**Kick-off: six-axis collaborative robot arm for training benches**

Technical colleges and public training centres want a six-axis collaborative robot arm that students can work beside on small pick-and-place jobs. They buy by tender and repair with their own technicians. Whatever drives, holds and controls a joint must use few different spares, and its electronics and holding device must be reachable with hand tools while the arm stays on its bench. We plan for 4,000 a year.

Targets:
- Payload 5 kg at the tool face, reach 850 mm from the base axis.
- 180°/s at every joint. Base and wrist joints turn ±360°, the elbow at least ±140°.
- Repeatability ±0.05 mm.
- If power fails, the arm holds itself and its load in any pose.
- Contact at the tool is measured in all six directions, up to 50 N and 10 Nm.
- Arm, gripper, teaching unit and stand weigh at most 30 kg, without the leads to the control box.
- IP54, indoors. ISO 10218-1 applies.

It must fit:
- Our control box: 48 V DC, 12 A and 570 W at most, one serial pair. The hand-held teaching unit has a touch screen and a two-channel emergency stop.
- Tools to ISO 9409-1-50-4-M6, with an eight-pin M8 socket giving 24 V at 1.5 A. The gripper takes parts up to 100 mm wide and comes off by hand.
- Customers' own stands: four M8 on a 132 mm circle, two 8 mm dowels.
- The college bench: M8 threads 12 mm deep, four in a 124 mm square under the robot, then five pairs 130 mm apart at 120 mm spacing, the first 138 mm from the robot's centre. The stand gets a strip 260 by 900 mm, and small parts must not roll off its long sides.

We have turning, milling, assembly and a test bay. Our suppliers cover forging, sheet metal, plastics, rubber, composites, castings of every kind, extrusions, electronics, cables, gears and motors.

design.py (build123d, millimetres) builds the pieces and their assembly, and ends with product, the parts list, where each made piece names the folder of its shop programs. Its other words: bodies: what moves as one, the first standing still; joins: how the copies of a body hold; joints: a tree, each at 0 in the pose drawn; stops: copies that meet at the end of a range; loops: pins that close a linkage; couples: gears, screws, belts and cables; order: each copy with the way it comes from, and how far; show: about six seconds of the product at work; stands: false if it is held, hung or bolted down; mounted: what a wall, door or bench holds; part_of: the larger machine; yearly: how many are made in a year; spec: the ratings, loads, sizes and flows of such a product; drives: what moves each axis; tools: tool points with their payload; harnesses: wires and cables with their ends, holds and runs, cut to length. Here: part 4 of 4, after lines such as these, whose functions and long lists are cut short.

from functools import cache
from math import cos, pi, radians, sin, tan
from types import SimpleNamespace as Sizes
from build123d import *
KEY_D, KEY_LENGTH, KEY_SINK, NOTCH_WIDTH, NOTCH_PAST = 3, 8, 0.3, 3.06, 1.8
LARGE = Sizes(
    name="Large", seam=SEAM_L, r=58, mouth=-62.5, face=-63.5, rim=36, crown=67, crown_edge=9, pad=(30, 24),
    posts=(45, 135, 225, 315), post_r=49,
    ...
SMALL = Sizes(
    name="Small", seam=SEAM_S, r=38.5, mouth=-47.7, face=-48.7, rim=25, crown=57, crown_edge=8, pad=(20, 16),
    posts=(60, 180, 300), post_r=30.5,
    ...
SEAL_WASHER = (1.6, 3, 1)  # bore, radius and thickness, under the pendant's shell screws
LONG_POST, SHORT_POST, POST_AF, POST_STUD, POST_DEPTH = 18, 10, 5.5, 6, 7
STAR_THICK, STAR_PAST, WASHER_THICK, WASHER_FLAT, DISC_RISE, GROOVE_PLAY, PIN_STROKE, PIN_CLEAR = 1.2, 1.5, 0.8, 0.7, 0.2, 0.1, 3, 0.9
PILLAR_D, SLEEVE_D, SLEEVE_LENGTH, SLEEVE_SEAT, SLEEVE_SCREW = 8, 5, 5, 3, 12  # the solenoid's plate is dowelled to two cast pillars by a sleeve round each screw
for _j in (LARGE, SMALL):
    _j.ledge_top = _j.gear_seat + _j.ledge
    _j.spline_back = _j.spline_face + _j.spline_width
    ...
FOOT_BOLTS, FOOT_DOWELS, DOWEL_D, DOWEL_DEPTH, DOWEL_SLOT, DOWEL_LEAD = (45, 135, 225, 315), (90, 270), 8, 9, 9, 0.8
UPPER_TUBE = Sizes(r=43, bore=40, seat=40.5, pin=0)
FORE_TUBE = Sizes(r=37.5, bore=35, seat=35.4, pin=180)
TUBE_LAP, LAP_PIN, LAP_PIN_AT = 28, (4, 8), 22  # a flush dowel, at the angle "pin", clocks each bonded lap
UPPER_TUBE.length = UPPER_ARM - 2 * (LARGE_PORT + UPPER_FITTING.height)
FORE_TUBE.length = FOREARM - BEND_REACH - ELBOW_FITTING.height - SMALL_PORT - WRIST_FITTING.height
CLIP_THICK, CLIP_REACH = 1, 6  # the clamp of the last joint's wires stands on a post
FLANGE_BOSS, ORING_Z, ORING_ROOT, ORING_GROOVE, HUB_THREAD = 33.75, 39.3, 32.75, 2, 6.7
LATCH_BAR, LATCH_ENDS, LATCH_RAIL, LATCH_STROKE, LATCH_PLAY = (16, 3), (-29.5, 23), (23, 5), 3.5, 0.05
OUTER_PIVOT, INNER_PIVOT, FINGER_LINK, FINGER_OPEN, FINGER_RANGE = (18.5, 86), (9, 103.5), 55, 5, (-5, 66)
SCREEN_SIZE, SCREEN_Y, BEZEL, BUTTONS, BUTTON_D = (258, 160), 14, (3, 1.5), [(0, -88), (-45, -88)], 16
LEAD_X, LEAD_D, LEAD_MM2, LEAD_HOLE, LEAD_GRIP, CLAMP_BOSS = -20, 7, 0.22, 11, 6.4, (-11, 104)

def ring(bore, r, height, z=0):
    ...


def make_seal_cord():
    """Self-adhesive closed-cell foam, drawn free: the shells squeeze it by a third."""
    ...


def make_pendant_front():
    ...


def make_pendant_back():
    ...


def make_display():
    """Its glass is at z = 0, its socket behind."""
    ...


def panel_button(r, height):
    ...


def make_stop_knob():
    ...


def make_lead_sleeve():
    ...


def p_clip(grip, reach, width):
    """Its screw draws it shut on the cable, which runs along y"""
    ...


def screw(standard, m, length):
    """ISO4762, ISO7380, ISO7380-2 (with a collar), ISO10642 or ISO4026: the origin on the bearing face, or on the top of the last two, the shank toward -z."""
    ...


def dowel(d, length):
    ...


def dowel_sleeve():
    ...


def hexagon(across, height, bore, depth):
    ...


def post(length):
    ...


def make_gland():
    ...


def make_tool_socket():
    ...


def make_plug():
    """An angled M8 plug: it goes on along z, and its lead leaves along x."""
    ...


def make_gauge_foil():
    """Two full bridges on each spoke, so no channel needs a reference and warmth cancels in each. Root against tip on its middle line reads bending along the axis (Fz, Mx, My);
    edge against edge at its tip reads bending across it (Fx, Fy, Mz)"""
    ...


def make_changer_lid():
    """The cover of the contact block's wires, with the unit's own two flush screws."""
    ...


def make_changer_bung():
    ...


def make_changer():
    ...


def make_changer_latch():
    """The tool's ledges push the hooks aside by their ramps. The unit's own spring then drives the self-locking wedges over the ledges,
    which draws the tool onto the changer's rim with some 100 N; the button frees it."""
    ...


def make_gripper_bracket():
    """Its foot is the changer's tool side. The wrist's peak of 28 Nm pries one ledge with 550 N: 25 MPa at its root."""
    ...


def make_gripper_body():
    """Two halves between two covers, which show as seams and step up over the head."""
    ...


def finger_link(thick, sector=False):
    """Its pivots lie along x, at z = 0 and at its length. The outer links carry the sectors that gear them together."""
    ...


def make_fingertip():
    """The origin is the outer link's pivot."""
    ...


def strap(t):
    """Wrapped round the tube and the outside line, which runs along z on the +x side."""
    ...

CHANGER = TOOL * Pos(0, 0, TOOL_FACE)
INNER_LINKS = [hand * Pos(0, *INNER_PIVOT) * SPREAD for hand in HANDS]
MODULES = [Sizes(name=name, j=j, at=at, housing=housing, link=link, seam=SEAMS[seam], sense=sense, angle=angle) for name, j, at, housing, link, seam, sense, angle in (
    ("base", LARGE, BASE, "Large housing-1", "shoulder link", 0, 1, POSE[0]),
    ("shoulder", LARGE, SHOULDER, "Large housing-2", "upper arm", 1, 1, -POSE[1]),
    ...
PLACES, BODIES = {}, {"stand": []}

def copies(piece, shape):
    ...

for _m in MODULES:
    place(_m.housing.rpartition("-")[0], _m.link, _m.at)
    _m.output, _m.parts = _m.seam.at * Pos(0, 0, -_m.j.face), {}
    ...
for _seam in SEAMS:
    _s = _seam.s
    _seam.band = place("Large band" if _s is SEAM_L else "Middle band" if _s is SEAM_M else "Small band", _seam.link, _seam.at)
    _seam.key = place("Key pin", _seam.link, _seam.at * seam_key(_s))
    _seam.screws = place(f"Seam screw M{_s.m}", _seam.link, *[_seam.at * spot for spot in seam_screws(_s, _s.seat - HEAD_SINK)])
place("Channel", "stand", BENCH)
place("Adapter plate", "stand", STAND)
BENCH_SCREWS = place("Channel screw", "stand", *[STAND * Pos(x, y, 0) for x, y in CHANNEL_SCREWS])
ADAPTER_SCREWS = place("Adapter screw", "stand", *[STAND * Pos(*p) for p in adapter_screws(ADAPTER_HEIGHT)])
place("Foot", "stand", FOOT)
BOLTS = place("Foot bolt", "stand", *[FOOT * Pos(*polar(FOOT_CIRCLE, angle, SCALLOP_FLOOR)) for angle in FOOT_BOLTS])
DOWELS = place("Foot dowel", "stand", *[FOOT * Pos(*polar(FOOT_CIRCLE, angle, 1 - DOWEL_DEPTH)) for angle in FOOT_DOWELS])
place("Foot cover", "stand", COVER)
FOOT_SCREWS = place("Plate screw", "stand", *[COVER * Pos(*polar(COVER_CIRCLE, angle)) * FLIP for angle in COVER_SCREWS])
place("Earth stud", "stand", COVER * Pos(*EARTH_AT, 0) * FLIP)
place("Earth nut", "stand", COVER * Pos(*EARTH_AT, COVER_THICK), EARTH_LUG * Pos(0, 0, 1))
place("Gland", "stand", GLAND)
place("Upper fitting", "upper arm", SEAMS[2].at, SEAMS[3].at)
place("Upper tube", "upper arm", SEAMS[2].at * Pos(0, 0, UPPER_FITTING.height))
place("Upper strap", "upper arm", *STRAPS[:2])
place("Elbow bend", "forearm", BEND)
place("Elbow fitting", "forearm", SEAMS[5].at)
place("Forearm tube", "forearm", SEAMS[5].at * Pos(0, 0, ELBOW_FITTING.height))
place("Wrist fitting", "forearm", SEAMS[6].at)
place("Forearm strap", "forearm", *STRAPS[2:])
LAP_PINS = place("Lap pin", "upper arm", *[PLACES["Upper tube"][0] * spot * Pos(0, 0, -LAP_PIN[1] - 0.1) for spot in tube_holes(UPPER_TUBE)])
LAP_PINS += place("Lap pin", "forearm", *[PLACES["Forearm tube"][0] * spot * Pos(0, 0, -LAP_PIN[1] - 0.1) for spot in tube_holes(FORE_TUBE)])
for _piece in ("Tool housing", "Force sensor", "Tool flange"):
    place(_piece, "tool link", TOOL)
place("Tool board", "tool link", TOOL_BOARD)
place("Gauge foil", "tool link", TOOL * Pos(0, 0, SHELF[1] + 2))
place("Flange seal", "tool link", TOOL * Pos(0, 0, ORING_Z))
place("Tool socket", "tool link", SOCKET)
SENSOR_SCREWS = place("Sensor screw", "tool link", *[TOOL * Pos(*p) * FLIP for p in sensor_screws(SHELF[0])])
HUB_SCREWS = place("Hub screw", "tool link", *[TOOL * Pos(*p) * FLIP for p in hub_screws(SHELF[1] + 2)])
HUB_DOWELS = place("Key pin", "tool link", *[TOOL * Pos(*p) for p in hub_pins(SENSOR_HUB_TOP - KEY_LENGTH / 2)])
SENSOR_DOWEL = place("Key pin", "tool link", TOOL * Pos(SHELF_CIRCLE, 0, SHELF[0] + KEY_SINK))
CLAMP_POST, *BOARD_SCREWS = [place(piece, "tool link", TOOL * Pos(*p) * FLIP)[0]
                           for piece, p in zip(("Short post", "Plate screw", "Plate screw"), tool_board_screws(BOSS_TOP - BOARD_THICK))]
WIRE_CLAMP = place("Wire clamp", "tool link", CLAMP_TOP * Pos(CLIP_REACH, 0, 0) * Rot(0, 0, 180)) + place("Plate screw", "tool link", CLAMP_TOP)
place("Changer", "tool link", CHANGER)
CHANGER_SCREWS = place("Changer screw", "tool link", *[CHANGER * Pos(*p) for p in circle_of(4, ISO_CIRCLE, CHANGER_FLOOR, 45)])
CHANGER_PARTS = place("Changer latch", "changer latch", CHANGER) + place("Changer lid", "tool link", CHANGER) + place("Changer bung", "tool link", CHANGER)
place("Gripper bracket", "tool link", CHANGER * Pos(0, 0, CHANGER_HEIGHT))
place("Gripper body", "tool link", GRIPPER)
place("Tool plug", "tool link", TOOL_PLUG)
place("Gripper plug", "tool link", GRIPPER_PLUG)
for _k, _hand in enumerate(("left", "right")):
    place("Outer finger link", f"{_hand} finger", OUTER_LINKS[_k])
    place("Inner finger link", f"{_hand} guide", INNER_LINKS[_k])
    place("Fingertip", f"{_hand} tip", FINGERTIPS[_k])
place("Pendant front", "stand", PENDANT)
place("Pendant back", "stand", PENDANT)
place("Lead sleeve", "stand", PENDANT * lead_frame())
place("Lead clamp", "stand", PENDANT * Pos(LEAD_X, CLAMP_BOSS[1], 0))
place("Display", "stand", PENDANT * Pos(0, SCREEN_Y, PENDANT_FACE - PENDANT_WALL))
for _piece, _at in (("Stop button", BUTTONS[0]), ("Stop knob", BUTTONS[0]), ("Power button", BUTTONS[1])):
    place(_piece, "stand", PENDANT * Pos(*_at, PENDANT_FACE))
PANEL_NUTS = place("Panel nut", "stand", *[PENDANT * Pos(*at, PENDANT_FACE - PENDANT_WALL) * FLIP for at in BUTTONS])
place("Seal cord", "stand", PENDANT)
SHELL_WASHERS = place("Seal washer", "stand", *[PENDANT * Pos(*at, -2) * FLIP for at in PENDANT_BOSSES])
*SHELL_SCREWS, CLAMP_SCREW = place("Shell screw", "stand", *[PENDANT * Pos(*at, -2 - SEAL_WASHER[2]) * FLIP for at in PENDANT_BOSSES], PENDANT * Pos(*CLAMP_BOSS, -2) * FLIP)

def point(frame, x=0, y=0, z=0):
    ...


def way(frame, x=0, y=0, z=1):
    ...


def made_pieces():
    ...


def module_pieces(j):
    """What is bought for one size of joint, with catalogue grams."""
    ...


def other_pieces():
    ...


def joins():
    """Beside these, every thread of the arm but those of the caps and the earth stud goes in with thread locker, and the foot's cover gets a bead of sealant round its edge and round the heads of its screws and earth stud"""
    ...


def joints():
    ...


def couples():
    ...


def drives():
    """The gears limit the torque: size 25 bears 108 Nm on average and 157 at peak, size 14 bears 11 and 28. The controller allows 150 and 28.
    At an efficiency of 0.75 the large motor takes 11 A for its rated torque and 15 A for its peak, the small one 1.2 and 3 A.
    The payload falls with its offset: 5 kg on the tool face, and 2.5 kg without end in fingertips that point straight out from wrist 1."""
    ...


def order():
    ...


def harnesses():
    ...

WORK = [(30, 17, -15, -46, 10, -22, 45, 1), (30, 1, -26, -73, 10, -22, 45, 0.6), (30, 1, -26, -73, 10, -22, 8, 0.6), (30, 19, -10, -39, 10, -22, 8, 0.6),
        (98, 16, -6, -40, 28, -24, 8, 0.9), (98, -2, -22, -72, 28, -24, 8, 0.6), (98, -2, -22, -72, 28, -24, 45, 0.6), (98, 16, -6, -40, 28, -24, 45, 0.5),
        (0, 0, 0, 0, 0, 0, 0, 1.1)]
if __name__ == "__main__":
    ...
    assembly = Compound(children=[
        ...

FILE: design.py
        *copies("Gauge foil", make_gauge_foil()),  # Gauge foil
        *copies("Tool socket", make_tool_socket()),  # Tool socket
        *copies("Gland", make_gland()),  # Gland
        *copies("Changer", make_changer()),  # Changer
        *copies("Changer latch", make_changer_latch()),  # Changer latch
        *copies("Changer lid", make_changer_lid()),  # Changer lid
        *copies("Changer bung", make_changer_bung()),  # Changer bung
        *copies("Gripper bracket", make_gripper_bracket()),  # Gripper bracket
        *copies("Gripper body", make_gripper_body()),  # Gripper body
        *copies("Fingertip", make_fingertip()),  # Fingertip
        *copies("Outer finger link", finger_link(14, sector=True)),  # Outer finger link
        *copies("Inner finger link", finger_link(8)),  # Inner finger link
        *copies("Tool plug", make_plug()),  # Tool plug
        *copies("Gripper plug", make_plug()),  # Gripper plug
        *copies("Upper strap", strap(UPPER_TUBE)),  # Upper strap
        *copies("Forearm strap", strap(FORE_TUBE)),  # Forearm strap
        *copies("Flange seal", Torus(ORING_ROOT + 0.75, 0.75)),  # Flange seal
        *copies("Long post", post(LONG_POST)),  # Long post
        *copies("Short post", post(SHORT_POST)),  # Short post
        *copies("Key pin", dowel(KEY_D, KEY_LENGTH)),  # Key pin
        *copies("Foot dowel", dowel(DOWEL_D, 16)),  # Foot dowel
        *copies("Earth nut", hexagon(7, 3.2, 4, 4)),  # Earth nut
        *copies("Seam screw M4", screw("ISO10642", 4, 10)),  # Seam screw M4
        *copies("Seam screw M3", screw("ISO10642", 3, 8)),  # Seam screw M3
        *copies("Cap screw", screw("ISO4762", 3, 8)),  # Cap screw
        *copies("Seal washer", ring(*SEAL_WASHER)),  # Seal washer
        *copies("Plate screw", screw("ISO7380", 3, 6)),  # Plate screw
        *copies("Channel screw", screw("ISO10642", 8, 16)),  # Channel screw
        *copies("Adapter screw", screw("ISO10642", 8, 60)),  # Adapter screw
        *copies("Foot bolt", screw("ISO4762", 8, 35)),  # Foot bolt
        *copies("Earth stud", screw("ISO7380", 4, 10)),  # Earth stud
        *copies("Sensor screw", screw("ISO4762", 3, 8)),  # Sensor screw
        *copies("Hub screw", screw("ISO4762", 4, 10)),  # Hub screw
        *copies("Changer screw", screw("ISO4762", 6, 12)),  # Changer screw
        *copies("Ring screw", screw("ISO4026", 2, 3)),  # Ring screw
        *copies("Motor ring screw", screw("ISO4026", 2, 3)),  # Motor ring screw
        *copies("Solenoid screw", screw("ISO7380-2", 3, SLEEVE_SCREW)),  # Solenoid screw
        *copies("Dowel sleeve", dowel_sleeve()),  # Dowel sleeve
        *copies("Lap pin", dowel(*LAP_PIN)),  # Lap pin
        *copies("Pendant front", make_pendant_front()),  # Pendant front
        *copies("Pendant back", make_pendant_back()),  # Pendant back
        *copies("Display", make_display()),  # Display
        *copies("Stop knob", make_stop_knob()),  # Stop knob
        *copies("Lead sleeve", make_lead_sleeve()),  # Lead sleeve
        *copies("Seal cord", make_seal_cord()),  # Seal cord
        *copies("Lead clamp", p_clip(LEAD_GRIP, CLAMP_BOSS[0] - LEAD_X, 8)),  # Lead clamp
        *copies("Wire clamp", p_clip(SMALL.grip, CLIP_REACH, 6)),  # Wire clamp
        *copies("Stop button", panel_button(18, 5)),  # Stop button
        *copies("Power button", panel_button(10, 2)),  # Power button
        *copies("Panel nut", hexagon(19, 3, BUTTON_D, 4)),  # Panel nut
        *copies("Shell screw", screw("ISO7380", 3, 10)),  # Shell screw
    ])

product = {
    "name": "Six-axis collaborative robot arm, 5 kg, 850 mm",
    "yearly": 4000,
    "pieces": made_pieces() | module_pieces(LARGE) | module_pieces(SMALL) | other_pieces(),
    "bodies": BODIES,
    "joins": joins(),
    "joints": joints(),
    "stops": [{"joint": f"{m.name} brake", "at": at, "between": m.parts["brake pin"] + m.parts["solenoid"]} for m in MODULES for at in (0, PIN_STROKE)]
             + [{"joint": "changer latch", "at": at, "between": ["Changer latch-1", stop]} for at, stop in ((0, "Gripper bracket-1"), (LATCH_STROKE, "Changer-1"))],
    "loops": [{"between": [f"{hand} guide", f"{hand} tip"], "at": point(link, z=FINGER_LINK), "axis": way(link, 1, 0, 0)} for hand, link in zip(("left", "right"), INNER_LINKS)],
    "couples": couples(),
    "drives": drives(),
    "tools": [{"on": "Tool flange-1", "at": point(CHANGER), "payload_kg": 5}],
    "harnesses": harnesses(),
    "order": order(),
    "show": [{"move": dict(zip([m.name for m in MODULES] + ["left finger"], pose)), "seconds": seconds} for *pose, seconds in WORK],
    "stands": False,
    "mounted": ["Channel-1", *BENCH_SCREWS, *ADAPTER_SCREWS, "Pendant back-1"],  # the pendant only lies on the bench
    "part_of": "robot work bench",
    # 20.6 kg less 1 kg of cable, plus 0.85 kg of gripper and changer, 1.3 kg of pendant, and an estimated 5 kg of channel and adapter
    "spec": {"grams": 26750, "volts": 48, "watts": 570, "mates": [["Foot-1", "PCD 132"], ["Tool flange-1", "PCD 50"]]},
}
